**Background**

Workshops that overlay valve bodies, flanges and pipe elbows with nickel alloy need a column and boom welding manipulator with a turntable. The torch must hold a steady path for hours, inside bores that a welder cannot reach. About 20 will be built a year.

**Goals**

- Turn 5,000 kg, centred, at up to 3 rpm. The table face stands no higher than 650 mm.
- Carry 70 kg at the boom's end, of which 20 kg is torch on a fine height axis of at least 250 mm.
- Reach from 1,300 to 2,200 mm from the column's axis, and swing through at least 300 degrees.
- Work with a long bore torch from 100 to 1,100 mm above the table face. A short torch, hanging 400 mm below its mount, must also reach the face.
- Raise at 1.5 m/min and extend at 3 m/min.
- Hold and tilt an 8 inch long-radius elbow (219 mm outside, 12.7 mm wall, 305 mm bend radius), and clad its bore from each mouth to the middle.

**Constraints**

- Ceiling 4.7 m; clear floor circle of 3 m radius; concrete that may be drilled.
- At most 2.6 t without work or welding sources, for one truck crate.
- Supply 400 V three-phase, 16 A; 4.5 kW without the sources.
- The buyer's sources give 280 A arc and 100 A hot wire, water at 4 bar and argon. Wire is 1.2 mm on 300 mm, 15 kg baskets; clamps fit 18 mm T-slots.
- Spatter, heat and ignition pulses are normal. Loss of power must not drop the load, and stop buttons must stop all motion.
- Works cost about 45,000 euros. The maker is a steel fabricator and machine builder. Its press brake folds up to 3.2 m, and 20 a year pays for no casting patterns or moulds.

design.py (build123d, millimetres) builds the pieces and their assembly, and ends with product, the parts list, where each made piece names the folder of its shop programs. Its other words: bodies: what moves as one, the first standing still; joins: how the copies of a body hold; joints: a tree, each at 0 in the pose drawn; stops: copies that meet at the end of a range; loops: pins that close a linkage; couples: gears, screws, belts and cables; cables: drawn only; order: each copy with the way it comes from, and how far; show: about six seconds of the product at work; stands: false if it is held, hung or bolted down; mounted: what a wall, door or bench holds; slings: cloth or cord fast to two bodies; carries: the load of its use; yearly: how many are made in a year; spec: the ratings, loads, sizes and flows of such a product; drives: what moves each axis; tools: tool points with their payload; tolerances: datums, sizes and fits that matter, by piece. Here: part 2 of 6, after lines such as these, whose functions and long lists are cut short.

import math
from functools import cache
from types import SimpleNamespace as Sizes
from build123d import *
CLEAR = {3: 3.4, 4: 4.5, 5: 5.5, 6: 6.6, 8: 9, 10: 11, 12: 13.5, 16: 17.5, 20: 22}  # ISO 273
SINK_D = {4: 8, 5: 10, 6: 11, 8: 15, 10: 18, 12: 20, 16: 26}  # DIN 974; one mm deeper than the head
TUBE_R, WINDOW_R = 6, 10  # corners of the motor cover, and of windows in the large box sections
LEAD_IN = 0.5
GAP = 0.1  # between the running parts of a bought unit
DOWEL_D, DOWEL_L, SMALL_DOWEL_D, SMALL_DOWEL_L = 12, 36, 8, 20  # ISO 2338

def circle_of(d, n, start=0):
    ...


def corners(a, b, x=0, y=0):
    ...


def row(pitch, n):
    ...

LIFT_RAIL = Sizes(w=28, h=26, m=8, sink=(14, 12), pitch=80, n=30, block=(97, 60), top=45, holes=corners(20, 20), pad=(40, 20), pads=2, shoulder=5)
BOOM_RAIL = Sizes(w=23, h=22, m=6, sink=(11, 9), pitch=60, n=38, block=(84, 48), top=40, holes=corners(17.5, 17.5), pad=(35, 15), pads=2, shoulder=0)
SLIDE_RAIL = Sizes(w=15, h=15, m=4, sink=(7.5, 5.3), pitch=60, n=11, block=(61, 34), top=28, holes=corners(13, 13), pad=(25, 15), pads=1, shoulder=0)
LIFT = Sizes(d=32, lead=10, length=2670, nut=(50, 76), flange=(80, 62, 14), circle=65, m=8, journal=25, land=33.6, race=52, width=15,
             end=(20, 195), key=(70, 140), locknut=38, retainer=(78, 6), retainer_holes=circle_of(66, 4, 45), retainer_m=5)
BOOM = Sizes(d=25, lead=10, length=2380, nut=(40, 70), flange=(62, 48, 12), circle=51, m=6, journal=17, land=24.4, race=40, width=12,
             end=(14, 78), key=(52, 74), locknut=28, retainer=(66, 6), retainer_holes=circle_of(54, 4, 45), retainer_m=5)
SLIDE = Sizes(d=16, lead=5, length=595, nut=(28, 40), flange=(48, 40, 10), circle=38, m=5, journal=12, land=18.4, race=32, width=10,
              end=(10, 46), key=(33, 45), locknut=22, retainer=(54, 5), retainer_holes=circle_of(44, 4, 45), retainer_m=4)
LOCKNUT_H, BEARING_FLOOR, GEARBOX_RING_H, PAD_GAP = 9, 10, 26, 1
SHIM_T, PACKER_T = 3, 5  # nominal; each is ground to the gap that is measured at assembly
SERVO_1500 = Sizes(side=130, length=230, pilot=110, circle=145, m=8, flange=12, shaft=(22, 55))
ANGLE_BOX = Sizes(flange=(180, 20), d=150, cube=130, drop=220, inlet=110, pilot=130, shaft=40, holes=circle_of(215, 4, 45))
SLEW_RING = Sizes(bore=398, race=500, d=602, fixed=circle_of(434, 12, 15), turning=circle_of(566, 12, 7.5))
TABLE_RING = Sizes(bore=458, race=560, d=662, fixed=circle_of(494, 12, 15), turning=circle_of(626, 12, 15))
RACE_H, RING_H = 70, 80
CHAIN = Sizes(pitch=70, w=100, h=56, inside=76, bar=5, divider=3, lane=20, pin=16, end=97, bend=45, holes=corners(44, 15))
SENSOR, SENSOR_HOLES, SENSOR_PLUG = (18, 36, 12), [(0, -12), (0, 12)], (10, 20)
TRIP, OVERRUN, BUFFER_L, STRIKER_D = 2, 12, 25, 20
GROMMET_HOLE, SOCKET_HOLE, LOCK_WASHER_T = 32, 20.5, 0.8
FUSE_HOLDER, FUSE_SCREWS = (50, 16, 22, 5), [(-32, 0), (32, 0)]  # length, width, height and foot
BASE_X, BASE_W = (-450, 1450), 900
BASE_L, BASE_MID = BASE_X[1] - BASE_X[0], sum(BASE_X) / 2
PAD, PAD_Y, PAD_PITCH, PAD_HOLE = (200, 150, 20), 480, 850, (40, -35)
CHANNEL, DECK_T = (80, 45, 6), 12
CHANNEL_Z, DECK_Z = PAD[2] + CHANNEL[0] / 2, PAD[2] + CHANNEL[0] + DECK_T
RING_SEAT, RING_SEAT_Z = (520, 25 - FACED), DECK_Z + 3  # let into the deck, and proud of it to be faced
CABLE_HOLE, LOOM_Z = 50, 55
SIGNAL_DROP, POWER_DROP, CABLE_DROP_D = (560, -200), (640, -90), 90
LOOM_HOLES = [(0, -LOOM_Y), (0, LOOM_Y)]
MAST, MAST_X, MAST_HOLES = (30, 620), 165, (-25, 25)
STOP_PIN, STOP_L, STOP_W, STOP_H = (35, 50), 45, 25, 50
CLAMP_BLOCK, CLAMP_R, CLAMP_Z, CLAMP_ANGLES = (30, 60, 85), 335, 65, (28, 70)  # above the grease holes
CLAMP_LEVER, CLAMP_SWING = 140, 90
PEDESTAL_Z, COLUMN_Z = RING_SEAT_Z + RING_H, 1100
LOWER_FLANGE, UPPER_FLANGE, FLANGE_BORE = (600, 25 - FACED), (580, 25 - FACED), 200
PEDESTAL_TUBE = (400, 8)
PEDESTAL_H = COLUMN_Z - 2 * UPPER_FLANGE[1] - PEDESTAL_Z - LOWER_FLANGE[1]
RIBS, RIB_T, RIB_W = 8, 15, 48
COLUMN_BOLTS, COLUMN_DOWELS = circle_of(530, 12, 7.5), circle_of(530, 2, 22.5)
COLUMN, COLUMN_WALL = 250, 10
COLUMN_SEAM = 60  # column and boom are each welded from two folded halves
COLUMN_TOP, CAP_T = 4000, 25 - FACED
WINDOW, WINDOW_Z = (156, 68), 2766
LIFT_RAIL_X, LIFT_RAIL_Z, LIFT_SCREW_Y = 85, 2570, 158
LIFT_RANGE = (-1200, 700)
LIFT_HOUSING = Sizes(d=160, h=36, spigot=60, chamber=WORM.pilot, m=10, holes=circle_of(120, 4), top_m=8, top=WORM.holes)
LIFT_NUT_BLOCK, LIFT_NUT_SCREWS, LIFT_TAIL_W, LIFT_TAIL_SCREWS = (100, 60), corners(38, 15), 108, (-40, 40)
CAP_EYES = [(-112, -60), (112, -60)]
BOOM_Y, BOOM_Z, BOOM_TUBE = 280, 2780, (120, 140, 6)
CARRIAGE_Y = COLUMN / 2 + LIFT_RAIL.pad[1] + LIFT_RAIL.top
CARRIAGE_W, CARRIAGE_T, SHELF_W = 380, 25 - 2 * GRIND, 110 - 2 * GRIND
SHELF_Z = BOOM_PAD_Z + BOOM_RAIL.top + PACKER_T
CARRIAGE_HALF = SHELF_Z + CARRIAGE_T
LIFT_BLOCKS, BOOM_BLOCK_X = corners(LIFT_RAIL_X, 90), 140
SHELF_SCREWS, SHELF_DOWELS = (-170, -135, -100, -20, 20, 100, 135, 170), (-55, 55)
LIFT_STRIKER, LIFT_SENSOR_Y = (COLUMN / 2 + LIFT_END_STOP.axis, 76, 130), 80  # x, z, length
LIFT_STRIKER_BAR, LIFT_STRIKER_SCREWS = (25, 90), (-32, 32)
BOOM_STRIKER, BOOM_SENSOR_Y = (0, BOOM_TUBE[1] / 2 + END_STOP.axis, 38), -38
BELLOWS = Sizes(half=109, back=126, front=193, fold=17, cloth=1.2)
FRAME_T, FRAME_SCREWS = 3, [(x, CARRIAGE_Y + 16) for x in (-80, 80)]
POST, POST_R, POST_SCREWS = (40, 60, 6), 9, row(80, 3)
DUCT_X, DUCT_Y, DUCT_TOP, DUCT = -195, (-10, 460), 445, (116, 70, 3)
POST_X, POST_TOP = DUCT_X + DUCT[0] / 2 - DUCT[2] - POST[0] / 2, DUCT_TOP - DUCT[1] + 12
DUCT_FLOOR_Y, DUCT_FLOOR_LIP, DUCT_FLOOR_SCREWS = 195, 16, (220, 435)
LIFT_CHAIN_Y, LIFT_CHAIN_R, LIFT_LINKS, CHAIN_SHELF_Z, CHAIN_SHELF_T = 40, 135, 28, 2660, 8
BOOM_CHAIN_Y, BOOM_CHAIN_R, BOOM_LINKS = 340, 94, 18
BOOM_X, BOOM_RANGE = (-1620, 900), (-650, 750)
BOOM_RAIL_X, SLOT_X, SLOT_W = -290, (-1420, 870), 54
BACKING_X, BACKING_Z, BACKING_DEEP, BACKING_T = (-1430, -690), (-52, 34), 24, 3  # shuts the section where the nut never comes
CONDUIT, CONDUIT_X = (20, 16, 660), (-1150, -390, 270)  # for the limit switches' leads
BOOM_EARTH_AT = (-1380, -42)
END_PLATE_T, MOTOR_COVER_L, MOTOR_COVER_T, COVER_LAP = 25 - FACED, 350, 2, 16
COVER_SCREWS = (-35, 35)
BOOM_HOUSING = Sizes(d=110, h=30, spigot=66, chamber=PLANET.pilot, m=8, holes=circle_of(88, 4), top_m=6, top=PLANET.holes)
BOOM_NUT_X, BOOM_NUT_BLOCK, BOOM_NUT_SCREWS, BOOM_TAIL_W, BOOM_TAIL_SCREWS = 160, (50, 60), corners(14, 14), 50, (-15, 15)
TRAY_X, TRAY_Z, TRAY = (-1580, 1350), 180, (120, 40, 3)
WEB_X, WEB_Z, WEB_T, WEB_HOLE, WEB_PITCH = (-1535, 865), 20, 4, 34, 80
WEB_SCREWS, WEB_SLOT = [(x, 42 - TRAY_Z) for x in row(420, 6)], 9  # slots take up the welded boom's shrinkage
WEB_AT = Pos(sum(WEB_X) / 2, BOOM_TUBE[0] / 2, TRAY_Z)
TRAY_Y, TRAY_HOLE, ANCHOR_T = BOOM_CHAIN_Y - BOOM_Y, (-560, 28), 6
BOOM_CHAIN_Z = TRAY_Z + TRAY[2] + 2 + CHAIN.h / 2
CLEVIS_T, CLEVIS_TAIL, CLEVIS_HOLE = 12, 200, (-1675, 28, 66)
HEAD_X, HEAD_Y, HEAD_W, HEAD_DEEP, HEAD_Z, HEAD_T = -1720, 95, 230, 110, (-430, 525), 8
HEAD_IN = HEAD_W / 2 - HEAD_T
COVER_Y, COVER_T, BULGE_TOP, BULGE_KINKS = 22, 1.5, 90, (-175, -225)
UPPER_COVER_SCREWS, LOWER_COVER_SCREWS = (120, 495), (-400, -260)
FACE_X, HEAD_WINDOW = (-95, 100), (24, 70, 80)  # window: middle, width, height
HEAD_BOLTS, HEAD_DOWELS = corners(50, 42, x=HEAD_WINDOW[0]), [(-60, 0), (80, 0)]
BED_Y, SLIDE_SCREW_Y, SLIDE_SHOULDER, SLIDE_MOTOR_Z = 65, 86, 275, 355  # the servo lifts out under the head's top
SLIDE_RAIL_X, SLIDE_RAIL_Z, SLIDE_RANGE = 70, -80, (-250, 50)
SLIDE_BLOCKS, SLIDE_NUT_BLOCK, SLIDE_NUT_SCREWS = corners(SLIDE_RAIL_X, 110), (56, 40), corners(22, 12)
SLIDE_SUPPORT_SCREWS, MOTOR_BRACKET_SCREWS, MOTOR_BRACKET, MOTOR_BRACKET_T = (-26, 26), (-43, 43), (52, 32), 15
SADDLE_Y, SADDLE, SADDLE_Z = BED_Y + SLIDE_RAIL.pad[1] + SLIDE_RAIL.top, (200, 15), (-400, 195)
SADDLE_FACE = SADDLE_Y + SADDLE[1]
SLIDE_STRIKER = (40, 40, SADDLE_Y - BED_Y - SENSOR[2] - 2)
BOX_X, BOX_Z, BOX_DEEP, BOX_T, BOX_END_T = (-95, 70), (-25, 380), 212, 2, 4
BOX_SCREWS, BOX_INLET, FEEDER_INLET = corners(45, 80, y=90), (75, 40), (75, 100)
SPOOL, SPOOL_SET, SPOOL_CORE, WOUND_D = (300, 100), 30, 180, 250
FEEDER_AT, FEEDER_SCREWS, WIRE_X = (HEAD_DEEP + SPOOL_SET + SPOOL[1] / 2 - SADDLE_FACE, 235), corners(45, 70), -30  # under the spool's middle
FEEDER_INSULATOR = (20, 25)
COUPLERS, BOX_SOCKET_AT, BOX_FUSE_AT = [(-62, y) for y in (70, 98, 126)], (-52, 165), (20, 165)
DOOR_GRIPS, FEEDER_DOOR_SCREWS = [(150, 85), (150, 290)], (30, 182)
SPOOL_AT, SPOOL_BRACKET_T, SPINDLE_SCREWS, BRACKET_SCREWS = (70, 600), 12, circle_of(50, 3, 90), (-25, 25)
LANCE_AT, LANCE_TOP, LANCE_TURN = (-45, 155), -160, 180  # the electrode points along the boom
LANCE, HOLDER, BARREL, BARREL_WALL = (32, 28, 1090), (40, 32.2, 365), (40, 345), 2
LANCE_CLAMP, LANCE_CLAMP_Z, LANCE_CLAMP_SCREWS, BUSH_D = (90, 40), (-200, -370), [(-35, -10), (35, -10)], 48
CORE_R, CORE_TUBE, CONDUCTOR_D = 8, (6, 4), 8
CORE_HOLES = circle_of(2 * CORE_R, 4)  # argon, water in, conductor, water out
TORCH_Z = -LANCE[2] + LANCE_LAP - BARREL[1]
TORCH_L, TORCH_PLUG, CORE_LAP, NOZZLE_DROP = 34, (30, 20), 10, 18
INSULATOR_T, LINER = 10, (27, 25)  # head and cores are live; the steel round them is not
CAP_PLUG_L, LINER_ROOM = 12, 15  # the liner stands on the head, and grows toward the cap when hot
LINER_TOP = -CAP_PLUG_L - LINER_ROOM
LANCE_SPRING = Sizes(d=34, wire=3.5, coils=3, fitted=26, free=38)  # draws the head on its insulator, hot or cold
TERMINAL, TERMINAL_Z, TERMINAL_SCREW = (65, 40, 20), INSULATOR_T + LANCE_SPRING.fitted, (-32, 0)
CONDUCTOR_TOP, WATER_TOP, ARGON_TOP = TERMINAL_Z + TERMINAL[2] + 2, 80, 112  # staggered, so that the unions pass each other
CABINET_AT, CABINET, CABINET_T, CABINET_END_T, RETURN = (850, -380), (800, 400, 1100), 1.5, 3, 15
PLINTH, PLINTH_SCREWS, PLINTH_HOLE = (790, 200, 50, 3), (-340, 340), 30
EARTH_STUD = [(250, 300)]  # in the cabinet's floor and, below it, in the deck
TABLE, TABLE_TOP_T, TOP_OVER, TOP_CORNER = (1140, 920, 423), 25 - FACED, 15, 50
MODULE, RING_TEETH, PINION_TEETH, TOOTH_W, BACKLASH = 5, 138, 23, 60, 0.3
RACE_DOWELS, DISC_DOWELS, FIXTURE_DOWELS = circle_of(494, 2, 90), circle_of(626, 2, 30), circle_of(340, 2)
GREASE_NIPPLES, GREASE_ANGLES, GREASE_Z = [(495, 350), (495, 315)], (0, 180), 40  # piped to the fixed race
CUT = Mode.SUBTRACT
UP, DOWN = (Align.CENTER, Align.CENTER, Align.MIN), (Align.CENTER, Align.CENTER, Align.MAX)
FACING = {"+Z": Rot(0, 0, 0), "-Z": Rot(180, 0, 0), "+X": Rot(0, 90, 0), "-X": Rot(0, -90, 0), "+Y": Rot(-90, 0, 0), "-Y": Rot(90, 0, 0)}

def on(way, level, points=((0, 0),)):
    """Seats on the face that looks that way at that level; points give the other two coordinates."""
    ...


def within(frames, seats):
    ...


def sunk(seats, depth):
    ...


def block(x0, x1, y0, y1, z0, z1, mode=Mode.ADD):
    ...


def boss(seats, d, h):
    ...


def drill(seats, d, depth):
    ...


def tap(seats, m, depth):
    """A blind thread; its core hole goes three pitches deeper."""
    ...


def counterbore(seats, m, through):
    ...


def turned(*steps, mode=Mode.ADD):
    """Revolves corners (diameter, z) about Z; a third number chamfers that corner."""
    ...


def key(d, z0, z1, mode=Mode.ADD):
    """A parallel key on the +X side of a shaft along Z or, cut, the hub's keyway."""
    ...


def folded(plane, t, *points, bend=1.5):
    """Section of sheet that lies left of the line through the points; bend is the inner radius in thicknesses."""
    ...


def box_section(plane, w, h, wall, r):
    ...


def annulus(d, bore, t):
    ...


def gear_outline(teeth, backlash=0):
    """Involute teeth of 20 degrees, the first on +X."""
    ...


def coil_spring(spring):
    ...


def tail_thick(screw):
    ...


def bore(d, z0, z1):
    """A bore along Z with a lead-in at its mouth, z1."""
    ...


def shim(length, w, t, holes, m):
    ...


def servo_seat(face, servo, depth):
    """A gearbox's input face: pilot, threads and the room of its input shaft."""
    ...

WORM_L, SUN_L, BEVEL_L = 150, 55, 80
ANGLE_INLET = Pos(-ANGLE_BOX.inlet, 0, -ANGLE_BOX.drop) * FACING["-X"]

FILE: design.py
def make_angle_case():
    box, half = ANGLE_BOX, ANGLE_BOX.cube / 2
    with BuildPart() as p:
        Box(box.flange[0], *box.flange, align=DOWN)
        Cylinder(box.d / 2, box.drop - half, align=DOWN)
        block(-box.inlet, half, -half, half, -box.drop - half, half - box.drop)
        boss(on("+Z", 0), box.pilot - 0.4, 12)  # the play sets the mesh
        drill(on("+Z", 0, box.holes), CLEAR[12], box.flange[1])
        servo_seat(ANGLE_INLET, SERVO_1500, BEVEL_L + 5)
        drill(on("+Z", 12), 58 + GAP, box.drop + 32 + GAP)
    return p.part


PINION_Z = TABLE_TOP_T + RING_H - RACE_H


def make_angle_output():
    d, top = ANGLE_BOX.shaft, PINION_Z + TOOTH_W - 1
    with BuildPart() as p:
        turned((0, -ANGLE_BOX.drop - 20), (58, -ANGLE_BOX.drop - 20), (58, PINION_Z), (d, PINION_Z), (d, top, 1), (0, top))
        key(d, PINION_Z + 4, top - 4)
        drill(on("+Z", top), 12, 28)
    return p.part


GREASE_PORTS = within([Rot(Z=a) for a in GREASE_ANGLES], on("-X", TABLE_RING.bore / 2, [(0, GREASE_Z)]))
DOWEL_SEAT = 16  # depth of the blind holes that take a dowel's free end


def make_fixed_race(ring, dowels=()):
    with BuildPart() as p:
        turned((ring.bore, 0), (ring.race, 0), (ring.race, 28), (ring.race + 24, 40), (ring.race, 52), (ring.race, RACE_H), (ring.bore, RACE_H))
        counterbore(on("+Z", RACE_H, ring.fixed), 16, RACE_H)
        if dowels:
            drill(on("-Z", 0, dowels), DOWEL_D + GAP, DOWEL_SEAT)
            drill(GREASE_PORTS, 8, 10)
            drill(GREASE_PORTS, 4, (ring.race - ring.bore) / 2 + 12)
    return p.part


def make_turning_race(ring, teeth=0):
    low, race = RING_H - RACE_H, ring.race + 2 * GAP
    with BuildPart() as p:
        turned((0, low), (ring.d, low, 1), (ring.d, RING_H, 1), (0, RING_H))
        if teeth:
            extrude(Pos(0, 0, low) * gear_outline(teeth), amount=TOOTH_W, dir=(0, 0, 1))
            drill(on("+Z", RING_H, DISC_DOWELS), DOWEL_D + GAP, DOWEL_SEAT)
        else:
            drill(within([Rot(Z=26 + 90 * k) for k in range(4)], on("+X", ring.d / 2, [(0, 45)])), 14, 12)  # grease holes
        turned((0, 0), (race, 0), (race, 28), (race + 24, 40), (race, 52), (race, RING_H), (0, RING_H), mode=CUT)
        drill(on("+Z", RING_H, ring.turning), 16, 34)
    return p.part


# ---------------------------------------------------------------- base and pedestal
def make_foot_pad():
    x, y = PAD_HOLE
    with BuildPart() as p:
        with BuildSketch():
            RectangleRounded(PAD[0], PAD[1], 8)
        extrude(amount=PAD[2])
        drill(on("+Z", PAD[2], [(-x, y)]), 16, PAD[2])  # eye bolt or levelling screw
        drill(on("+Z", PAD[2], [(x, y)]), CLEAR[20], PAD[2])  # floor anchor
    return p.part


def channel(length):
    """Along X; its back is y = 0."""
    h, w, wall = CHANNEL
    block(-length / 2, length / 2, 0, w, -h / 2, h / 2)
    block(-length / 2, length / 2, wall, w, wall - h / 2, h / 2 - wall, CUT)


def make_side_channel():
    with BuildPart() as p:
        channel(BASE_L)
        drill(on("-Y", 0, [(MAST_X - BASE_MID, z) for z in MAST_HOLES]), 6, CHANNEL[2])
    return p.part


def make_cross_channel():
    with BuildPart() as p:
        channel(BASE_W - 2 * CHANNEL[1])
    return p.part


CHANNEL_HOLES = on("+Y", CHANNEL[2], [(y, LOOM_Z - CHANNEL_Z) for _, y in LOOM_HOLES])


def make_cable_channel():
    with BuildPart() as p:
        channel(BASE_W - 2 * CHANNEL[1])
        drill(CHANNEL_HOLES, CABLE_HOLE, CHANNEL[2])
    return p.part


PLINTH_BOLTS = [(x, y) for x in PLINTH_SCREWS for y in (PLINTH_HOLE, CABINET[1] - PLINTH_HOLE)]


def make_deck():
    with BuildPart() as p:
        with BuildSketch():
            with Locations((BASE_MID, 0)):
                RectangleRounded(BASE_L, BASE_W, 4)
            Circle(RING_SEAT[0] / 2 + GAP, mode=CUT)
            with Locations(SIGNAL_DROP, POWER_DROP):
                Circle(CABLE_DROP_D / 2, mode=CUT)
        extrude(amount=-DECK_T)
        drill(within(Pos(*CABINET_AT), on("+Z", 0, PLINTH_BOLTS + EARTH_STUD)), 8, DECK_T)
    return p.part


def make_ring_seat():
    d, t = RING_SEAT
    with BuildPart() as p:
        Cylinder(d / 2, t, align=DOWN)
        drill(on("+Z", 0, LOOM_HOLES), CABLE_HOLE, t)
        drill(on("+Z", 0, SLEW_RING.fixed), 16, t)
    return p.part


def make_slew_stop():
    with BuildPart() as p:
        Box(STOP_L, STOP_W, STOP_H, align=UP)
    return p.part


def make_slew_clamp_block():
    with BuildPart() as p:
        Box(*CLAMP_BLOCK, align=UP)
        drill(on("+X", CLAMP_BLOCK[0] / 2, [(0, CLAMP_Z)]), 16, CLAMP_BLOCK[0])
    return p.part


def make_slew_clamp_screw():
    """Indexing clamp lever with a brass tip; z = 0 is the tip. It stands upright when tight, far from the deck."""
    with BuildPart() as p:
        turned((0, 0), (12, 0), (12, 5), (16, 5), (16, 70), (30, 70), (30, 105, 3), (0, 105))
        with BuildSketch(Plane.XY.offset(90).rotated((0, 0, 180))):
            SlotCenterPoint((CLAMP_LEVER / 2, 0), (0, 0), 18)
        extrude(amount=12)
    return p.part


def make_cable_mast():
    side, h = MAST
    with BuildPart() as p:
        block(-side / 2, side / 2, -side / 2, side / 2, -CHANNEL[0] / 2, h - CHANNEL[0] / 2)
        drill(on("-Y", -side / 2, [(0, z) for z in MAST_HOLES]), CLEAR[6], side)
    return p.part


def make_lower_flange():
    d, t = LOWER_FLANGE
    with BuildPart() as p:
        annulus(d, FLANGE_BORE, t)
        drill(on("+Z", t, SLEW_RING.turning), CLEAR[16], t)
    return p.part


def make_pedestal_tube():
    d, wall = PEDESTAL_TUBE
    with BuildPart() as p:
        annulus(d, d - 2 * wall, PEDESTAL_H)
    return p.part


def make_pedestal_rib():
    foot, head, h = (LOWER_FLANGE[0] - PEDESTAL_TUBE[0]) / 2 - 2, (UPPER_FLANGE[0] - PEDESTAL_TUBE[0]) / 2 - 2, PEDESTAL_H
    with BuildPart() as p:
        with BuildSketch(Plane.XZ):
            Polygon((0, 0), (foot, 0), (foot, 85), (RIB_W, 150), (RIB_W, h - 165), (head, h - 95), (head, h), (0, h), align=None)
            with Locations((48, 48), (42, h - 48)):  # sling holes
                Circle(28, mode=CUT)
        extrude(amount=RIB_T / 2, both=True)
    return p.part


def make_upper_flange():
    d, t = UPPER_FLANGE
    with BuildPart() as p:
        annulus(d, FLANGE_BORE, t)
        drill(on("+Z", t, COLUMN_BOLTS), 16, t)
        drill(on("+Z", t, COLUMN_DOWELS), DOWEL_D, t)
    return p.part


def make_stop_pin():
    with BuildPart() as p:
        Cylinder(STOP_PIN[0] / 2, STOP_PIN[1], align=DOWN)
    return p.part


# ---------------------------------------------------------------- column
LIFT_SHOULDER = COLUMN_TOP + CAP_T + BEARING_FLOOR
LIFT_TAIL_Z = LIFT_SHOULDER - LIFT.length - tail_thick(LIFT) / 2
# An end of a range is where the striker's face then stands; Y points on, and Z off the wall.
LIFT_ENDS = [Pos(COLUMN / 2, LIFT_SENSOR_Y, BOOM_Z + LIFT_STRIKER[1] + end + way * LIFT_STRIKER_BAR[1] / 2) * FACING["+X"] * Rot(Z=90 * way) for end, way in zip(LIFT_RANGE, (-1, 1))]
LIFT_SWITCHES = within(LIFT_ENDS, [Pos(0, TRIP) * Rot(Z=90)])
SWITCH_LENGTHWISE = Pos(0, TRIP - (SENSOR[1] - SENSOR[0]) / 2)  # it senses near its front


def limit_holes(switches, wall):
    drill(within(switches, on("+Z", 0, SENSOR_HOLES)), 4, wall)
    drill(switches, SENSOR_PLUG[0] + 3, wall)  # the plug comes out with the switch, on a spare loop of its lead


def make_column_foot():
    d, t = UPPER_FLANGE
    with BuildPart() as p:
        Cylinder(d / 2, t, align=UP)
        drill(on("+Z", t, LOOM_HOLES), CABLE_HOLE, t)
        drill(on("+Z", t, COLUMN_BOLTS), CLEAR[16], t)
        drill(on("+Z", t, COLUMN_DOWELS[:1]), DOWEL_D + GAP, t)
        drill(on("+Z", t, COLUMN_DOWELS[1:]), DOWEL_D + 1, t)  # the first dowel locates, the second only clocks
        drill(on("+Z", t, FRAME_SCREWS), 5, t)
    return p.part


def column_half(side):
    a = side * COLUMN / 2
    extrude(folded(Plane.XY, COLUMN_WALL, (a, COLUMN_SEAM), (a, a), (-a, a), (-a, COLUMN_SEAM), bend=1.6), amount=COLUMN_TOP - COLUMN_Z)


def make_column_window_half():
    with BuildPart() as p:
        column_half(-1)
        with BuildSketch(Plane.XZ.offset(COLUMN / 2)):
            with Locations((0, WINDOW_Z - COLUMN_Z)):
                RectangleRounded(*WINDOW, WINDOW_R)
        extrude(amount=-COLUMN_WALL, mode=CUT)
    return p.part


def make_column_rail_half():
    floor = Pos(0, 0, -COLUMN_Z)
    with BuildPart() as p:
        column_half(1)
        drill(within(floor, on("+Y", COLUMN / 2, [(x, LIFT_TAIL_Z) for x in LIFT_TAIL_SCREWS])), 10, COLUMN_WALL)
        limit_holes(within(floor, LIFT_SWITCHES), COLUMN_WALL)
    return p.part


CAP_CABLE_HOLE = (-50, -90)


def make_column_cap(stock=0):
    with BuildPart() as p:
        with BuildSketch():
            with Locations((0, 55)):
                RectangleRounded(300, 390, 15)
        extrude(amount=CAP_T)
        drill(on("+Z", CAP_T, [(0, LIFT_SCREW_Y)]), LIFT_HOUSING.spigot - 2 * stock, CAP_T)
        drill(within(Pos(0, LIFT_SCREW_Y), on("+Z", CAP_T, LIFT_HOUSING.holes)), LIFT_HOUSING.m, CAP_T)
        drill(on("+Z", CAP_T, CAP_EYES), 16, CAP_T)
        drill(on("+Z", CAP_T, [CAP_CABLE_HOLE]), GROMMET_HOLE, CAP_T)
        tap(on("-Z", 0, FRAME_SCREWS), 5, 10)
    return p.part


def make_chain_shelf():
    """Carries the lift chain's fixed end, which is its origin."""
    corner, wall = -COLUMN / 2 - DUCT_X, 2 * LIFT_CHAIN_R - LIFT_CHAIN_Y - COLUMN / 2
    with BuildPart() as p:
        with BuildSketch():
            Polygon((-56, -36), (56, -36), (corner + 120, wall), (corner, wall), (-56, 36), align=None)
            RectangleRounded(CHAIN.inside - 2, 44, 4, mode=CUT)
        extrude(amount=CHAIN_SHELF_T)
        drill(on("+Z", CHAIN_SHELF_T, CHAIN.holes), CLEAR[5], CHAIN_SHELF_T)
    return p.part


def make_bellows(length, folds):
    """Three-sided, folded from coated fabric; it starts and ends on an inner crease."""
    def crease(k):
        out = BELLOWS.fold * (k % 2)
        x, y, t = BELLOWS.half + out, BELLOWS.front + out, BELLOWS.cloth
        side = [(x, y), (x, BELLOWS.back), (x + t, BELLOWS.back), (x + t, y + t)]
        return Face(Wire.make_polygon([(u, v, length * k / (2 * folds)) for u, v in side + [(-u, v) for u, v in side[::-1]]]))

    with BuildPart() as p:
        loft([crease(k) for k in range(2 * folds + 1)], ruled=True, clean=False)
    return p.part


def make_bellows_frame():
    x, y = BELLOWS.half, BELLOWS.front
    with BuildPart() as p:
        block(-x - BELLOWS.fold, x + BELLOWS.fold, BELLOWS.back, y + 20, 0, FRAME_T)
        block(-x, x, BELLOWS.back, y - 2, 0, FRAME_T, CUT)
        drill(on("+Z", FRAME_T, FRAME_SCREWS), CLEAR[5], FRAME_T)
    return p.part


# ---------------------------------------------------------------- carriage; y = 0 lies on the lift blocks
LIFT_BLOCK_SEATS = on("+Y", CARRIAGE_T, [(x + u, z + v) for x, z in LIFT_BLOCKS for u, v in LIFT_RAIL.holes])
SHELF_SEATS = on("-Y", 0, [(x, side * (SHELF_Z + CARRIAGE_T / 2)) for side in (-1, 1) for x in SHELF_SCREWS])
SHELF_DOWEL_SEATS = on("-Y", 0, [(x, CARRIAGE_T / 2) for x in SHELF_DOWELS])
SHELF_PLACES = within([Rot(Y=0), Rot(Y=180)], [Pos(0, CARRIAGE_T, SHELF_Z)])
BOOM_NUT_SEATS = on("-Y", 0, [(BOOM_NUT_X + x, z) for x, z in BOOM_NUT_SCREWS])
POST_SEATS = on("+Y", CARRIAGE_T, [(POST_X, z) for z in POST_SCREWS])
BOOM_BLOCKS = [(side * BOOM_BLOCK_X, BOOM_Y - CARRIAGE_Y - CARRIAGE_T) for side in (-1, 1)]
BOOM_BLOCK_SEATS = on("+Z", CARRIAGE_T, [(x + u, y + v) for x, y in BOOM_BLOCKS for u, v in BOOM_RAIL.holes])
LIFT_STRIKER_SEATS, BOOM_STRIKER_SEAT = on("+Y", CARRIAGE_T, [(LIFT_STRIKER[0], LIFT_STRIKER[1] + z) for z in LIFT_STRIKER_SCREWS]), on("-Y", 0, [BOOM_STRIKER[:2]])
# The boom's moment presses each lift block sideways against a dowel, so that friction need not hold it.
BLOCK_DOWELS = on("-Y", 0, [(x + math.copysign((LIFT_RAIL.block[1] + DOWEL_D) / 2, z), z) for x, z in LIFT_BLOCKS])


def make_carriage_plate():
    with BuildPart() as p:
        block(-CARRIAGE_W / 2, CARRIAGE_W / 2, 0, CARRIAGE_T, -CARRIAGE_HALF, CARRIAGE_HALF)
        counterbore(LIFT_BLOCK_SEATS + BOOM_NUT_SEATS + BOOM_STRIKER_SEAT, 8, CARRIAGE_T)
        counterbore(SHELF_SEATS + LIFT_STRIKER_SEATS, 12, CARRIAGE_T)
        counterbore(on("+Y", CARRIAGE_T, LIFT_NUT_SCREWS), 10, CARRIAGE_T)
        counterbore(POST_SEATS, 6, CARRIAGE_T)
        drill(BLOCK_DOWELS, DOWEL_D, CARRIAGE_T)
        drill(sunk(within(SHELF_PLACES, SHELF_DOWEL_SEATS), -CARRIAGE_T), SMALL_DOWEL_D + GAP, CARRIAGE_T)
        tap(within(Pos(0, -CARRIAGE_Y), on("+Z", CARRIAGE_HALF, FRAME_SCREWS) + on("-Z", -CARRIAGE_HALF, FRAME_SCREWS)), 5, 10)
    return p.part


def make_carriage_shelf():
    with BuildPart() as p:
        block(-CARRIAGE_W / 2, CARRIAGE_W / 2, 0, SHELF_W, 0, CARRIAGE_T)
        counterbore(BOOM_BLOCK_SEATS, 6, CARRIAGE_T)
        tap(on("-Y", 0, [(x, CARRIAGE_T / 2) for x in SHELF_SCREWS]), 12, 22)
        drill(SHELF_DOWEL_SEATS, SMALL_DOWEL_D, DOWEL_SEAT)
    return p.part


def make_block_packer():
    """Slid in once the boom hangs between the shelves, so that the screws strain no block."""
    return shim(60, BOOM_RAIL.block[1], PACKER_T, BOOM_RAIL.holes, BOOM_RAIL.m)


def make_duct_post():
    with BuildPart() as p:
        extrude(box_section(Plane.XY.offset(-CARRIAGE_HALF), *POST, POST_R), amount=CARRIAGE_HALF + POST_TOP)
        drill(on("+Y", POST[1] / 2, [(0, z) for z in POST_SCREWS]), 6, POST[2])
    return p.part


DUCT_CHAIN_Z = BOOM_CHAIN_Z + 2 * BOOM_CHAIN_R - DUCT_TOP
DUCT_FLOOR_SEATS = [s for way, side in (("+X", 1), ("-X", -1)) for s in on(way, side * (DUCT[0] / 2 + COVER_T), [(y, 8 - DUCT[1]) for y in DUCT_FLOOR_SCREWS])]


def make_cable_duct():
    w, h, t = DUCT
    with BuildPart() as p:
        extrude(folded(Plane.XZ.offset(-DUCT_Y[1]), t, (w / 2, -h), (w / 2, 0), (-w / 2, 0), (-w / 2, -h)), amount=DUCT_Y[1] - DUCT_Y[0])
        block(0, w, BOOM_CHAIN_Y - CHAIN.inside / 2 + 1, BOOM_CHAIN_Y + CHAIN.inside / 2 - 1, -h, DUCT_CHAIN_Z + 22, CUT)
        drill(on("+Z", 0, [(x, LIFT_CHAIN_Y + y) for x, y in CHAIN.holes]), CLEAR[5], t)
        drill(on("+X", w / 2, [(BOOM_CHAIN_Y + y, DUCT_CHAIN_Z + z) for y, z in CHAIN.holes]), CLEAR[5], t)
        drill(DUCT_FLOOR_SEATS, 4, COVER_T + t)
    return p.part


def make_duct_end():
    w, h, t = DUCT
    with BuildPart() as p:
        block(-w / 2, w / 2, 0, t, -h, 0)
        fillet(p.edges().filter_by(Axis.Y).group_by(Axis.Z)[-1], 2.5 * t)
    return p.part


def make_duct_floor():
    x, low = DUCT[0] / 2 + COVER_T, -DUCT[1] - 2.5 * COVER_T
    with BuildPart() as p:
        extrude(folded(Plane.XZ.offset(-DUCT_Y[1]), COVER_T, (-x, DUCT_FLOOR_LIP - DUCT[1]), (-x, low), (x, low), (x, DUCT_FLOOR_LIP - DUCT[1])), amount=DUCT_Y[1] - DUCT_FLOOR_Y)
        block(x - 8, x, BOOM_CHAIN_Y - CHAIN.w / 2 - 3, BOOM_CHAIN_Y + CHAIN.w / 2 + 3, low, 0, CUT)  # for the chain's bracket
        drill(DUCT_FLOOR_SEATS, CLEAR[4], COVER_T)
    return p.part


# ---------------------------------------------------------------- drag chain; pins along X, a link runs along +Y
CHEEK_SPLIT = (CHAIN.w + CHAIN.inside) / 4


def chain_cheeks(y0, y1, outer_at=None, inner_at=None):
    """Both side walls; round each pin only the outer or the inner half of the wall is left."""
    for x0, x1, eye, free in ((CHEEK_SPLIT, CHAIN.w / 2, outer_at, inner_at), (CHAIN.inside / 2, CHEEK_SPLIT, inner_at, outer_at)):
        with BuildSketch(Plane.YZ.offset(x0), Plane.YZ.offset(-x1)) as wall:
            with Locations(((y0 + y1) / 2, 0)):
                Rectangle(y1 - y0, CHAIN.h)
            if free is not None:
                with Locations((free, 0)):
                    Circle(CHAIN.h / 2 + 0.5, mode=CUT)
                    Rectangle(42, CHAIN.h, mode=CUT)
            if eye is not None:
                with Locations((eye, 0)):
                    Circle(CHAIN.h / 2)
                    Circle(CHAIN.pin / 2 + (GAP if eye == inner_at else 0), mode=CUT)
        extrude(wall.sketch, amount=x1 - x0)


def chain_bars(y):
    for side in (-1, 1):
        block(-CHAIN.inside / 2, CHAIN.inside / 2, y - 13, y + 13, side * CHAIN.h / 2, side * (CHAIN.h / 2 - CHAIN.bar))
    block(-CHAIN.divider / 2, CHAIN.divider / 2, y - 10, y + 10, -CHAIN.h / 2, CHAIN.h / 2)  # parts the two looms


def make_chain_link():
    with BuildPart() as p:
        chain_cheeks(0, CHAIN.pitch, outer_at=0, inner_at=CHAIN.pitch)
        chain_bars(CHAIN.pitch / 2)
    return p.part


CHAIN_START_SEATS, CHAIN_END_SEATS = on("-Y", -CHAIN.end, CHAIN.holes), on("+Y", CHAIN.end, CHAIN.holes)


def make_chain_start():
    with BuildPart() as p:
        chain_cheeks(-CHAIN.end, 0, inner_at=0)
        block(-CHAIN.inside / 2, CHAIN.inside / 2, -CHAIN.end, -25, CHAIN.h / 2 - CHAIN.bar, CHAIN.h / 2)
        drill(CHAIN_START_SEATS, 5, 16)
    return p.part


def make_chain_end():
    with BuildPart() as p:
        chain_cheeks(0, CHAIN.end, outer_at=0)
        chain_bars(CHAIN.end / 2)
        drill(CHAIN_END_SEATS, 5, 16)
    return p.part


def make_chain_pin():
    wall = (CHAIN.w - CHAIN.inside) / 2
    with BuildPart() as p:
        turned((0, -wall), (CHAIN.pin, -wall), (CHAIN.pin, 0), (24, 0), (23, 1), (0, 1))
    return p.part


# ---------------------------------------------------------------- boom
BOOM_SHOULDER, BOOM_INSIDE = BOOM_X[1] + END_PLATE_T + BEARING_FLOOR, BOOM_TUBE[0] / 2 - BOOM_TUBE[2]
BOOM_ENDS = [Pos(-end - way * STRIKER_D / 2, BOOM_SENSOR_Y, BOOM_TUBE[1] / 2) * Rot(Z=90 * way) for end, way in zip(BOOM_RANGE, (-1, 1))]
BOOM_SWITCHES = within(BOOM_ENDS, [SWITCH_LENGTHWISE])
BOOM_TAIL_X = BOOM_SHOULDER - BOOM.length - tail_thick(BOOM) / 2
BOOM_TAIL_SEATS = on("+Y", BOOM_TUBE[0] / 2, [(BOOM_TAIL_X, z) for z in BOOM_TAIL_SCREWS])
BOOM_EARTH_SEAT = on("-Y", -BOOM_TUBE[0] / 2, [BOOM_EARTH_AT])  # a bright screw, for testing the boom's earth
CONDUIT_AT = (BOOM_SENSOR_Y, BOOM_TUBE[1] / 2 - BOOM_TUBE[2] - CONDUIT[0] / 2)
MOTOR_COVER_SEATS = [s for way, side in (("+Z", 1), ("-Z", -1)) for s in on(way, side * BOOM_TUBE[1] / 2, [(-COVER_LAP / 2, y) for y in COVER_SCREWS])]


def boom_half(side):
    """The seams lie under the rail pads."""
    y, z = side * BOOM_TUBE[0] / 2, side * BOOM_TUBE[1] / 2
    extrude(folded(Plane.YZ.offset(BOOM_X[0]), BOOM_TUBE[2], (0, -z), (y, -z), (y, z), (0, z), bend=1), amount=BOOM_X[1] - BOOM_X[0])


def make_boom_slot_half():
    w, _, wall = BOOM_TUBE
    with BuildPart() as p:
        boom_half(-1)
        with BuildSketch(Plane.XZ.offset(w / 2)):
            with Locations((sum(SLOT_X) / 2, 0)):
                RectangleRounded(SLOT_X[1] - SLOT_X[0], SLOT_W, WINDOW_R)
        extrude(amount=-wall, mode=CUT)
        limit_holes(BOOM_SWITCHES, wall)
        drill(BOOM_EARTH_SEAT, 6, wall)
    return p.part


def make_slot_backing():
    """y = 0 is the inside of the slotted wall."""
    low, high = BACKING_Z
    with BuildPart() as p:
        extrude(folded(Plane.YZ.offset(BACKING_X[0]), BACKING_T, (0, low), (BACKING_DEEP, low), (BACKING_DEEP, high), (0, high)), amount=BACKING_X[1] - BACKING_X[0])
    return p.part


def make_lead_conduit():
    return tube(*CONDUIT)


def make_boom_tray_half():
    with BuildPart() as p:
        boom_half(1)
        drill(BOOM_TAIL_SEATS, CLEAR[8], BOOM_TUBE[2])
        drill(within(WEB_AT, on("+Y", 0, WEB_SCREWS)), 6, BOOM_TUBE[2])
    return p.part


def make_boom_end_plate(stock=0):
    """x = 0 is its outer face."""
    rim = MOTOR_COVER_T + 0.2
    with BuildPart() as p:
        with BuildSketch(Plane.YZ):
            RectangleRounded(BOOM_TUBE[0] - 2 * rim, BOOM_TUBE[1] - 2 * rim, 6)
            Circle(BOOM_HOUSING.spigot / 2 - stock, mode=CUT)
        extrude(amount=-END_PLATE_T)
        drill(on("+X", 0, BOOM_HOUSING.holes), BOOM_HOUSING.m, END_PLATE_T)
        tap(sunk(MOTOR_COVER_SEATS, rim), 5, 10)
    return p.part


def make_motor_cover():
    with BuildPart() as p:
        extrude(box_section(Plane.YZ.offset(-COVER_LAP), *BOOM_TUBE[:2], MOTOR_COVER_T, TUBE_R), amount=MOTOR_COVER_L)
        drill(MOTOR_COVER_SEATS, CLEAR[5], MOTOR_COVER_T)
    return p.part


LID_HOLE = (0, 36)


def make_motor_cover_lid():
    with BuildPart() as p:
        with BuildSketch(Plane.YZ):
            RectangleRounded(*BOOM_TUBE[:2], TUBE_R)
            with Locations(LID_HOLE):
                Circle(GROMMET_HOLE / 2, mode=CUT)
            with Locations(*[(0, z - 20) for z in row(16, 4)]):  # vents
                SlotOverall(80, 6, mode=CUT)
        extrude(amount=MOTOR_COVER_T)
    return p.part


def make_tray_web():
    length = WEB_X[1] - WEB_X[0]
    with BuildPart() as p:
        block(-length / 2, length / 2, 0, WEB_T, WEB_Z - TRAY_Z, 0)
        block(-length / 2, BOOM_X[0] + CLEVIS_TAIL + 3 - WEB_AT.position.X, 0, WEB_T, WEB_Z - TRAY_Z, BOOM_TUBE[1] / 2 + 3 - TRAY_Z, CUT)
        drill(on("-Y", 0, [(x, -36) for x in row(WEB_PITCH, length // WEB_PITCH - 2)]), WEB_HOLE, WEB_T)
        with BuildSketch(Plane.XZ):
            with Locations(*WEB_SCREWS):
                SlotOverall(WEB_SLOT, CLEAR[6])
        extrude(amount=-WEB_T, mode=CUT)
    return p.part


def make_cable_tray():
    w, h, t = TRAY
    with BuildPart() as p:
        extrude(folded(Plane.YZ.offset(TRAY_X[0]), t, (-w / 2, h), (-w / 2, 0), (w / 2, 0), (w / 2, h)), amount=TRAY_X[1] - TRAY_X[0])
        drill(on("+Z", t, [TRAY_HOLE]), GROMMET_HOLE, t)
    return p.part


def make_chain_anchor():
    """Stands in the tray; its origin is the chain's middle."""
    floor = TRAY_Z + TRAY[2] - BOOM_CHAIN_Z
    with BuildPart() as p:
        with BuildSketch(Plane.YZ):
            Rectangle(CHAIN.w + 4, -2 * floor)
            RectangleRounded(CHAIN.inside - 2, 40, 4, mode=CUT)
        extrude(amount=-ANCHOR_T)
        drill(on("+X", 0, CHAIN.holes), CLEAR[5], ANCHOR_T)
    return p.part


def make_clevis_plate():
    """x from the boom's nose."""
    half, left = BOOM_TUBE[0] / 2, HEAD_X + FACE_X[0] - BOOM_X[0]
    with BuildPart() as p:
        with BuildSketch():
            Polygon((0, -half), (0, half), (CLEVIS_TAIL, half), (CLEVIS_TAIL, half + 6), (15, HEAD_Y), (left, HEAD_Y), (left, 25), (-85, 12 - half), align=None)
            with Locations((CLEVIS_HOLE[0] - BOOM_X[0], CLEVIS_HOLE[1])):
                Circle(CLEVIS_HOLE[2] / 2, mode=CUT)
        extrude(amount=CLEVIS_T / 2, both=True)
    return p.part


def head_window(amount):
    with BuildSketch(Plane.XZ) as window:
        with Locations((HEAD_WINDOW[0], 0)):
            RectangleRounded(*HEAD_WINDOW[1:], 15)
    extrude(window.sketch, amount=amount, mode=CUT)


def make_clevis_face():
    half = BOOM_TUBE[1] / 2 - CLEVIS_T
    with BuildPart() as p:
        block(*FACE_X, -CLEVIS_T, 0, -half, half)
        head_window(CLEVIS_T)
        drill(on("+Y", 0, HEAD_BOLTS), CLEAR[12], CLEVIS_T)
        drill(on("+Y", 0, HEAD_DOWELS), SMALL_DOWEL_D + GAP, CLEVIS_T)
    return p.part


STOP_SCREW_Y, STOP_JAW, STOP_LIP = 16, (-108, -88), (18, 12)  # the lip behind the wall


def make_stop_clamp():
    """Hooks over the slot's lower edge; y = 0 is the boom's side."""
    edge, wall, (back, lip) = -SLOT_W / 2, BOOM_TUBE[2] + 0.2, STOP_LIP
    with BuildPart() as p:
        with BuildSketch(Plane.YZ):
            Polygon((-20, STOP_JAW[0]), (34, STOP_JAW[0]), (34, STOP_JAW[1]), (0, STOP_JAW[1]), (0, edge), (wall, edge), (wall, edge - lip), (back, edge - lip),
                    (back, edge + 16), (-20, edge + 16), align=None)
        extrude(amount=10, both=True)
        drill(on("-Z", STOP_JAW[0], [(0, STOP_SCREW_Y)]), 10, STOP_JAW[1] - STOP_JAW[0])
    return p.part


def make_tommy_screw():
    """DIN 6304; z = 0 is the tip."""
    with BuildPart() as p:
        turned((0, 0), (10, 0, 1), (10, 45), (18, 45), (18, 65, 1), (0, 65))
        boss(on("+Y", -85, [(0, 56)]), 9, 100)
    return p.part


# ---------------------------------------------------------------- head
SLIDE_ENDS = [Pos(SLIDE_STRIKER[0], BED_Y, SLIDE_STRIKER[1] + end + way * STRIKER_D / 2) * FACING["+Y"] * Rot(Z=90 + 90 * way) for end, way in zip(SLIDE_RANGE, (-1, 1))]
SLIDE_SWITCHES = within(SLIDE_ENDS, [SWITCH_LENGTHWISE])
SLIDE_TAIL_SEATS = on("-Y", BED_Y - HEAD_T, [(x, SLIDE_SHOULDER - SLIDE.length - tail_thick(SLIDE) / 2) for x in SLIDE_SUPPORT_SCREWS])
SLIDE_BEARING_SEATS = on("-Y", BED_Y - HEAD_T, [(x, SLIDE_SHOULDER) for x in SLIDE_SUPPORT_SCREWS])
MOTOR_BRACKET_SEATS = on("-Y", BED_Y - HEAD_T, [(x, SLIDE_MOTOR_Z - MOTOR_BRACKET_T / 2) for x in MOTOR_BRACKET_SCREWS])
SADDLE_BLOCK_SEATS = on("+Y", SADDLE[1], [(x + u, z + v) for x, z in SLIDE_BLOCKS for u, v in SLIDE_RAIL.holes])
HEAD_OUTLET_Y = 35


def head_side(outlet):
    low, high = HEAD_Z
    with BuildPart() as p:
        with BuildSketch(Plane.YZ):
            Polygon((COVER_Y, low), (HEAD_DEEP, low), (HEAD_DEEP, high), (COVER_Y, high), (COVER_Y, BULGE_TOP), (0, BULGE_TOP), (0, BULGE_KINKS[0]), (COVER_Y, BULGE_KINKS[1]), align=None)
            if outlet:  # for the hoses
                with Locations((HEAD_OUTLET_Y, 0)):
                    RectangleRounded(42, 70, 15, mode=CUT)
        extrude(amount=HEAD_T / 2, both=True)
        tap(on("-Y", COVER_Y, [(0, z) for z in UPPER_COVER_SCREWS + LOWER_COVER_SCREWS]), 4, 8)
    return p.part


def make_head_front_side():
    return head_side(False)


def make_head_rear_side():
    return head_side(True)


def make_head_bed():
    face = Pos(0, -BED_Y)
    with BuildPart() as p:
        block(-HEAD_IN, HEAD_IN, -HEAD_T, 0, HEAD_Z[0] + HEAD_T, HEAD_Z[1] - HEAD_T)
        block(-36, 36, -HEAD_T, 0, SLIDE_SHOULDER + 18, HEAD_Z[1], CUT)  # room for the servo
        drill(within(face, SLIDE_TAIL_SEATS + SLIDE_BEARING_SEATS + MOTOR_BRACKET_SEATS), CLEAR[6], HEAD_T)
        limit_holes(within(face, SLIDE_SWITCHES), HEAD_T)
    return p.part


BRIDGE_T = 12


def make_head_bridge():
    with BuildPart() as p:
        block(-HEAD_IN, HEAD_IN, 0, BRIDGE_T, -BULGE_TOP, BULGE_TOP)
        head_window(-BRIDGE_T)
        drill(on("-Y", 0, HEAD_BOLTS), 12, BRIDGE_T)
        drill(on("-Y", 0, HEAD_DOWELS), SMALL_DOWEL_D, BRIDGE_T)
    return p.part

SPOOL_BRACKET_SEATS = on("-Z", 0, [(SPOOL_AT[0] + x, HEAD_DEEP - SPOOL_BRACKET_T / 2) for x in BRACKET_SCREWS])


def make_head_top():
    with BuildPart() as p:
        block(-HEAD_IN, HEAD_IN, COVER_Y, HEAD_DEEP, 0, HEAD_T)
        drill(SPOOL_BRACKET_SEATS, CLEAR[6], HEAD_T)
    return p.part


def make_head_bottom():
    with BuildPart() as p:
        block(-HEAD_IN, HEAD_IN, COVER_Y, SADDLE_Y - 2.5, 0, HEAD_T)
    return p.part


def cover_seats(heights):
    return on("-Y", COVER_Y - COVER_T, [(side * (HEAD_W - HEAD_T) / 2, z) for side in (-1, 1) for z in heights])


def make_upper_head_cover():
    with BuildPart() as p:
        block(-HEAD_W / 2 - 1, HEAD_W / 2 + 1, COVER_Y - COVER_T, COVER_Y, BULGE_TOP + 1, HEAD_Z[1])
        drill(cover_seats(UPPER_COVER_SCREWS), CLEAR[4], COVER_T)
    return p.part


def make_lower_head_cover():
    line = (COVER_Y, HEAD_Z[0]), (COVER_Y, BULGE_KINKS[1] - 1), (-0.3, BULGE_KINKS[0] - 1), (-0.3, -BOOM_TUBE[1] / 2 - 2)
    with BuildPart() as p:
        extrude(folded(Plane.YZ, COVER_T, *line), amount=HEAD_W / 2 + 1, both=True)
        drill(cover_seats(LOWER_COVER_SCREWS), CLEAR[4], COVER_T)
    return p.part


def make_saddle():
    w, t = SADDLE
    with BuildPart() as p:
        block(-w / 2, w / 2, 0, t, *SADDLE_Z)
        fillet(p.edges().filter_by(Axis.Y), 10)
        counterbore(SADDLE_BLOCK_SEATS, 4, t)
        counterbore(on("+Y", t, SLIDE_NUT_SCREWS), 5, t)
        counterbore(on("+Y", t, [SLIDE_STRIKER[:2]]), 8, t)
        drill(on("+Y", t, BOX_SCREWS), 6, t)
        drill(on("+Y", t, [(LANCE_AT[0] + x, level + z) for x, z in LANCE_CLAMP_SCREWS for level in LANCE_CLAMP_Z]), 8, t)
    return p.part


def make_spool_bracket():
    """Its origin is the spool's axis."""
    foot, half = HEAD_Z[1] - SPOOL_AT[1], 45
    with BuildPart() as p:
        with BuildSketch(Plane.XZ):
            Circle(half)
            Rectangle(2 * half, -foot, align=(Align.CENTER, Align.MAX))
        extrude(amount=SPOOL_BRACKET_T)
        drill(within(FACING["+Y"], on("+Z", 0, SPINDLE_SCREWS)), CLEAR[8], SPOOL_BRACKET_T)
        tap(on("-Z", foot, [(x, -SPOOL_BRACKET_T / 2) for x in BRACKET_SCREWS]), 6, 14)
    return p.part


def make_spool_spindle():
    far = SPOOL_SET + SPOOL[1]
    with BuildPart() as p:
        turned((0, 0), (70, 0), (70, SPOOL_SET), (30, SPOOL_SET), (30, far), (60, far), (60, far + 14, 3), (0, far + 14))
        drill(on("-Z", 0, SPINDLE_SCREWS), 8, 16)
    return p.part


def make_spool_hub():
    with BuildPart() as p:
        annulus(SPOOL_CORE + GAP / 2, 30 + GAP, SPOOL[1])
        drill(on("+Z", SPOOL[1], circle_of(120, 6)), 44, SPOOL[1] - 5)
    return p.part


def make_wire_spool():
    """ISO 544 basket B300."""
    d, w = SPOOL
    with BuildPart() as p:
        turned((SPOOL_CORE, 4), (WOUND_D, 4), (WOUND_D, w - 4), (SPOOL_CORE, w - 4))
        for z in (0, w - 4):
            turned((d - 8, z, 1), (d, z, 1), (d, z + 4, 1), (d - 8, z + 4, 1))
        with Locations((0, 0, 3), (0, 0, w - 3)):
            with PolarLocations((d + SPOOL_CORE) / 4, 8):
                Box((d - SPOOL_CORE) / 2 - 4, 3, 3)
    return p.part


# The feeder box: y = 0 is the saddle's face.
FEEDER_SEATS = on("+X", BOX_X[1], [(FEEDER_AT[0] + y, FEEDER_AT[1] + z) for y, z in FEEDER_SCREWS])
BOX_DOOR_X = BOX_X[0] + 14


def make_feeder_case():
    left = BOX_X[0] + COVER_T
    with BuildPart() as p:
        extrude(folded(Plane.XY.offset(BOX_Z[0] + BOX_END_T), BOX_T, (left, 0), (BOX_X[1], 0), (BOX_X[1], BOX_DEEP), (left, BOX_DEEP)), amount=BOX_Z[1] - BOX_Z[0] - 2 * BOX_END_T)
        drill(on("-Y", 0, BOX_SCREWS), CLEAR[6], BOX_T)
        drill(FEEDER_SEATS, CLEAR[6], BOX_T)
        drill(on("+X", BOX_X[1], [BOX_INLET]), CABLE_HOLE, BOX_T)
        drill(on("+X", BOX_X[1], [FEEDER_INLET]), GROMMET_HOLE, BOX_T)
    return p.part


def feeder_end(couplers):
    with BuildPart() as p:
        block(BOX_X[0] + 4, BOX_X[1], 0, BOX_DEEP, 0, BOX_END_T)
        fillet(p.edges().filter_by(Axis.Z).group_by(Axis.X)[-1], 2.5 * BOX_T)
        drill(on("+Z", BOX_END_T, [(WIRE_X, FEEDER_AT[0])]), GROMMET_HOLE if couplers else 12.5, BOX_END_T)
        drill(on("+Z", BOX_END_T, [(BOX_DOOR_X, y) for y in FEEDER_DOOR_SCREWS]), 4, BOX_END_T)
        if couplers:
            drill(on("+Z", BOX_END_T, couplers), 12.5, BOX_END_T)
            drill(on("+Z", BOX_END_T, [BOX_SOCKET_AT]), SOCKET_HOLE, BOX_END_T)
            drill(within(Pos(*BOX_FUSE_AT), on("+Z", BOX_END_T, FUSE_SCREWS)), 4, BOX_END_T)
    return p.part


def make_feeder_roof():
    return feeder_end([])


def make_feeder_floor():
    return feeder_end(COUPLERS)


FEEDER_DOOR_SEATS = [s for way, z in (("+Z", BOX_Z[1] + COVER_T), ("-Z", BOX_Z[0] - COVER_T)) for s in on(way, z, [(BOX_DOOR_X, y) for y in FEEDER_DOOR_SCREWS])]
GRIP_SEATS = on("+X", BOX_X[0] + COVER_T, DOOR_GRIPS)


def make_feeder_door():
    x, low, high = BOX_X[0], BOX_Z[0] - COVER_T, BOX_Z[1] + COVER_T
    with BuildPart() as p:
        extrude(folded(Plane.XZ, COVER_T, (x + 22, high), (x, high), (x, low), (x + 22, low)), amount=-BOX_DEEP)
        drill(FEEDER_DOOR_SEATS + within(GRIP_SEATS, on("+Z", 0, circle_of(36, 2))), CLEAR[4], COVER_T)
    return p.part


def make_door_grip():
    with BuildPart() as p:
        Box(60, 36, 9, align=DOWN)
        fillet(p.edges().filter_by(Axis.Z), 6)
        block(-12, 12, -13, 13, -9, -2, CUT)
        drill(on("+Z", 0, circle_of(36, 2)), 4, 8)
    return p.part


FEEDER_REACH, ROLL_D = BOX_X[1] - BOX_T - FEEDER_INSULATOR[1] - WIRE_X, 40
ROLL_AT = (-ROLL_D / 2 - 0.6, -25)


def make_wire_feeder():
    """Four-roll feeder with its gear motor; the wire runs along Z through the origin."""
    with BuildPart() as p:
        block(10, 24, -55, 55, -65, 65)
        boss(on("+X", 24), 76, FEEDER_REACH - 36)
        block(FEEDER_REACH - 12, FEEDER_REACH, -55, 55, -80, 80)
        boss(on("+X", -6, [c for c in corners(*ROLL_AT) if c != ROLL_AT]), ROLL_D, 16)
        for side in (-1, 1):  # wire guides
            block(-8, 10, -8, 8, side * 50, side * 65)
        drill(on("+Z", 65), 1.4, 15)
        drill(on("-Z", -65), 1.4, 15)
        drill(on("-X", 10, [ROLL_AT]), 10 + GAP, 14)
        drill(on("+X", FEEDER_REACH, FEEDER_SCREWS), 6, 12)
    return p.part


def make_feeder_insulator():
    """Keeps the feeder, which the wire makes live, off the box; stud and thread are separate inserts."""
    across, h = FEEDER_INSULATOR
    with BuildPart() as p:
        with BuildSketch():
            RegularPolygon(across / 2, 6, major_radius=False)
        extrude(amount=h)
        boss(on("-Z", 0), 6, 10)
        drill(on("+Z", h), 6, 12)
    return p.part


def make_feed_roll():
    with BuildPart() as p:
        boss(on("+X", -6), ROLL_D, 15.9)
        boss(on("+X", -10), 10, 33.9)
    return p.part


def make_wire_inlet():
    """Keeps the live wire off the box; the wall's outside is z = 0."""
    with BuildPart() as p:
        turned((4, -18), (12, -18), (12, 0), (20, 0), (20, 10, 1), (14, 10), (4, 0))
    return p.part


def make_coupler():
    """Brass bulkhead quick coupler; the wall's outside is z = 0."""
    with BuildPart() as p:
        turned((5, -22), (12, -22), (12, 0), (20, 0), (20, 10), (15, 10), (15, 22), (21, 22), (21, 48, 2), (12, 48), (12, 65), (5, 65))
    return p.part


# ---------------------------------------------------------------- lance; z = 0 is the top of its tube
CLAMP_HALF, CLAMP_SLIT, CLAMP_FOOT, CLAMP_CORNER = LANCE_AT[1] - SADDLE_FACE, 2, 16, 32
CLAMP_SEATS, PINCH_SEAT = on("+Y", CLAMP_HALF, LANCE_CLAMP_SCREWS), on("+Y", CLAMP_HALF, [(35, 10)])


def make_lance_clamp(slit=CLAMP_SLIT):
    """A slit collar that squeezes an insulating bush."""
    w, h = LANCE_CLAMP
    with BuildPart() as p:
        Box(w, 2 * CLAMP_HALF, h)
        chamfer(p.edges().filter_by(Axis.Z).sort_by_distance((-w, w, 0))[0], CLAMP_CORNER)
        bore(BUSH_D, -h / 2, h / 2)
        drill(CLAMP_SEATS, CLEAR[8], 2 * CLAMP_HALF)
        drill(CLAMP_SEATS, SINK_D[8], 2 * CLAMP_HALF - CLAMP_FOOT)
        drill(PINCH_SEAT, CLEAR[8], CLAMP_HALF)
        tap(sunk(PINCH_SEAT, CLAMP_HALF), 8, 22)
        if slit:
            block(0, w, -slit / 2, slit / 2, -h, h, CUT)
    return p.part


def make_insulating_bush():
    half, inside = LANCE_CLAMP[1] / 2, HOLDER[0] + GAP
    with BuildPart() as p:
        turned((inside, -half - 4, LEAD_IN), (BUSH_D, -half - 4, LEAD_IN), (BUSH_D, half), (BUSH_D + 8, half), (BUSH_D + 8, half + 6, LEAD_IN), (inside, half + 6, LEAD_IN))
    return p.part


def tube(d, inside, length):
    with BuildPart() as p:
        Cylinder(d / 2, length, align=DOWN)
        if inside:
            drill(on("+Z", 0), inside, length)
    return p.part


def make_lance_tube():
    return tube(*LANCE)


def make_lance_holder():
    return tube(*HOLDER)


def make_core_tube():
    return tube(*CORE_TUBE, WATER_TOP - TORCH_Z - CORE_LAP)


def make_argon_tube():
    return tube(*CORE_TUBE, ARGON_TOP - TORCH_Z - CORE_LAP)


def make_conductor():
    return tube(CONDUCTOR_D, 0, CONDUCTOR_TOP - TORCH_Z - CORE_LAP)


def core_holes(z, depth):
    drill(on("+Z", z, CORE_HOLES[:2] + CORE_HOLES[3:]), CORE_TUBE[0] + GAP, depth)
    drill(on("+Z", z, CORE_HOLES[2:3]), CONDUCTOR_D + GAP, depth)


def make_lance_cap():
    plug = LANCE[1] - GAP
    with BuildPart() as p:
        turned((0, -CAP_PLUG_L), (plug, -CAP_PLUG_L, LEAD_IN), (plug, 0), (BARREL[0], 0), (BARREL[0], INSULATOR_T, 1), (0, INSULATOR_T))
        core_holes(INSULATOR_T, INSULATOR_T + CAP_PLUG_L)
    return p.part


def make_lance_spring():
    return coil_spring(LANCE_SPRING)


def make_lance_liner():
    return tube(*LINER, LINER_TOP - TORCH_Z - TORCH_PLUG[1])


CONDUCTOR_SCREWS = on("-Y", -TERMINAL[1] / 2, [(-CORE_R, TERMINAL[2] / 2 + z) for z in row(9, 2)])
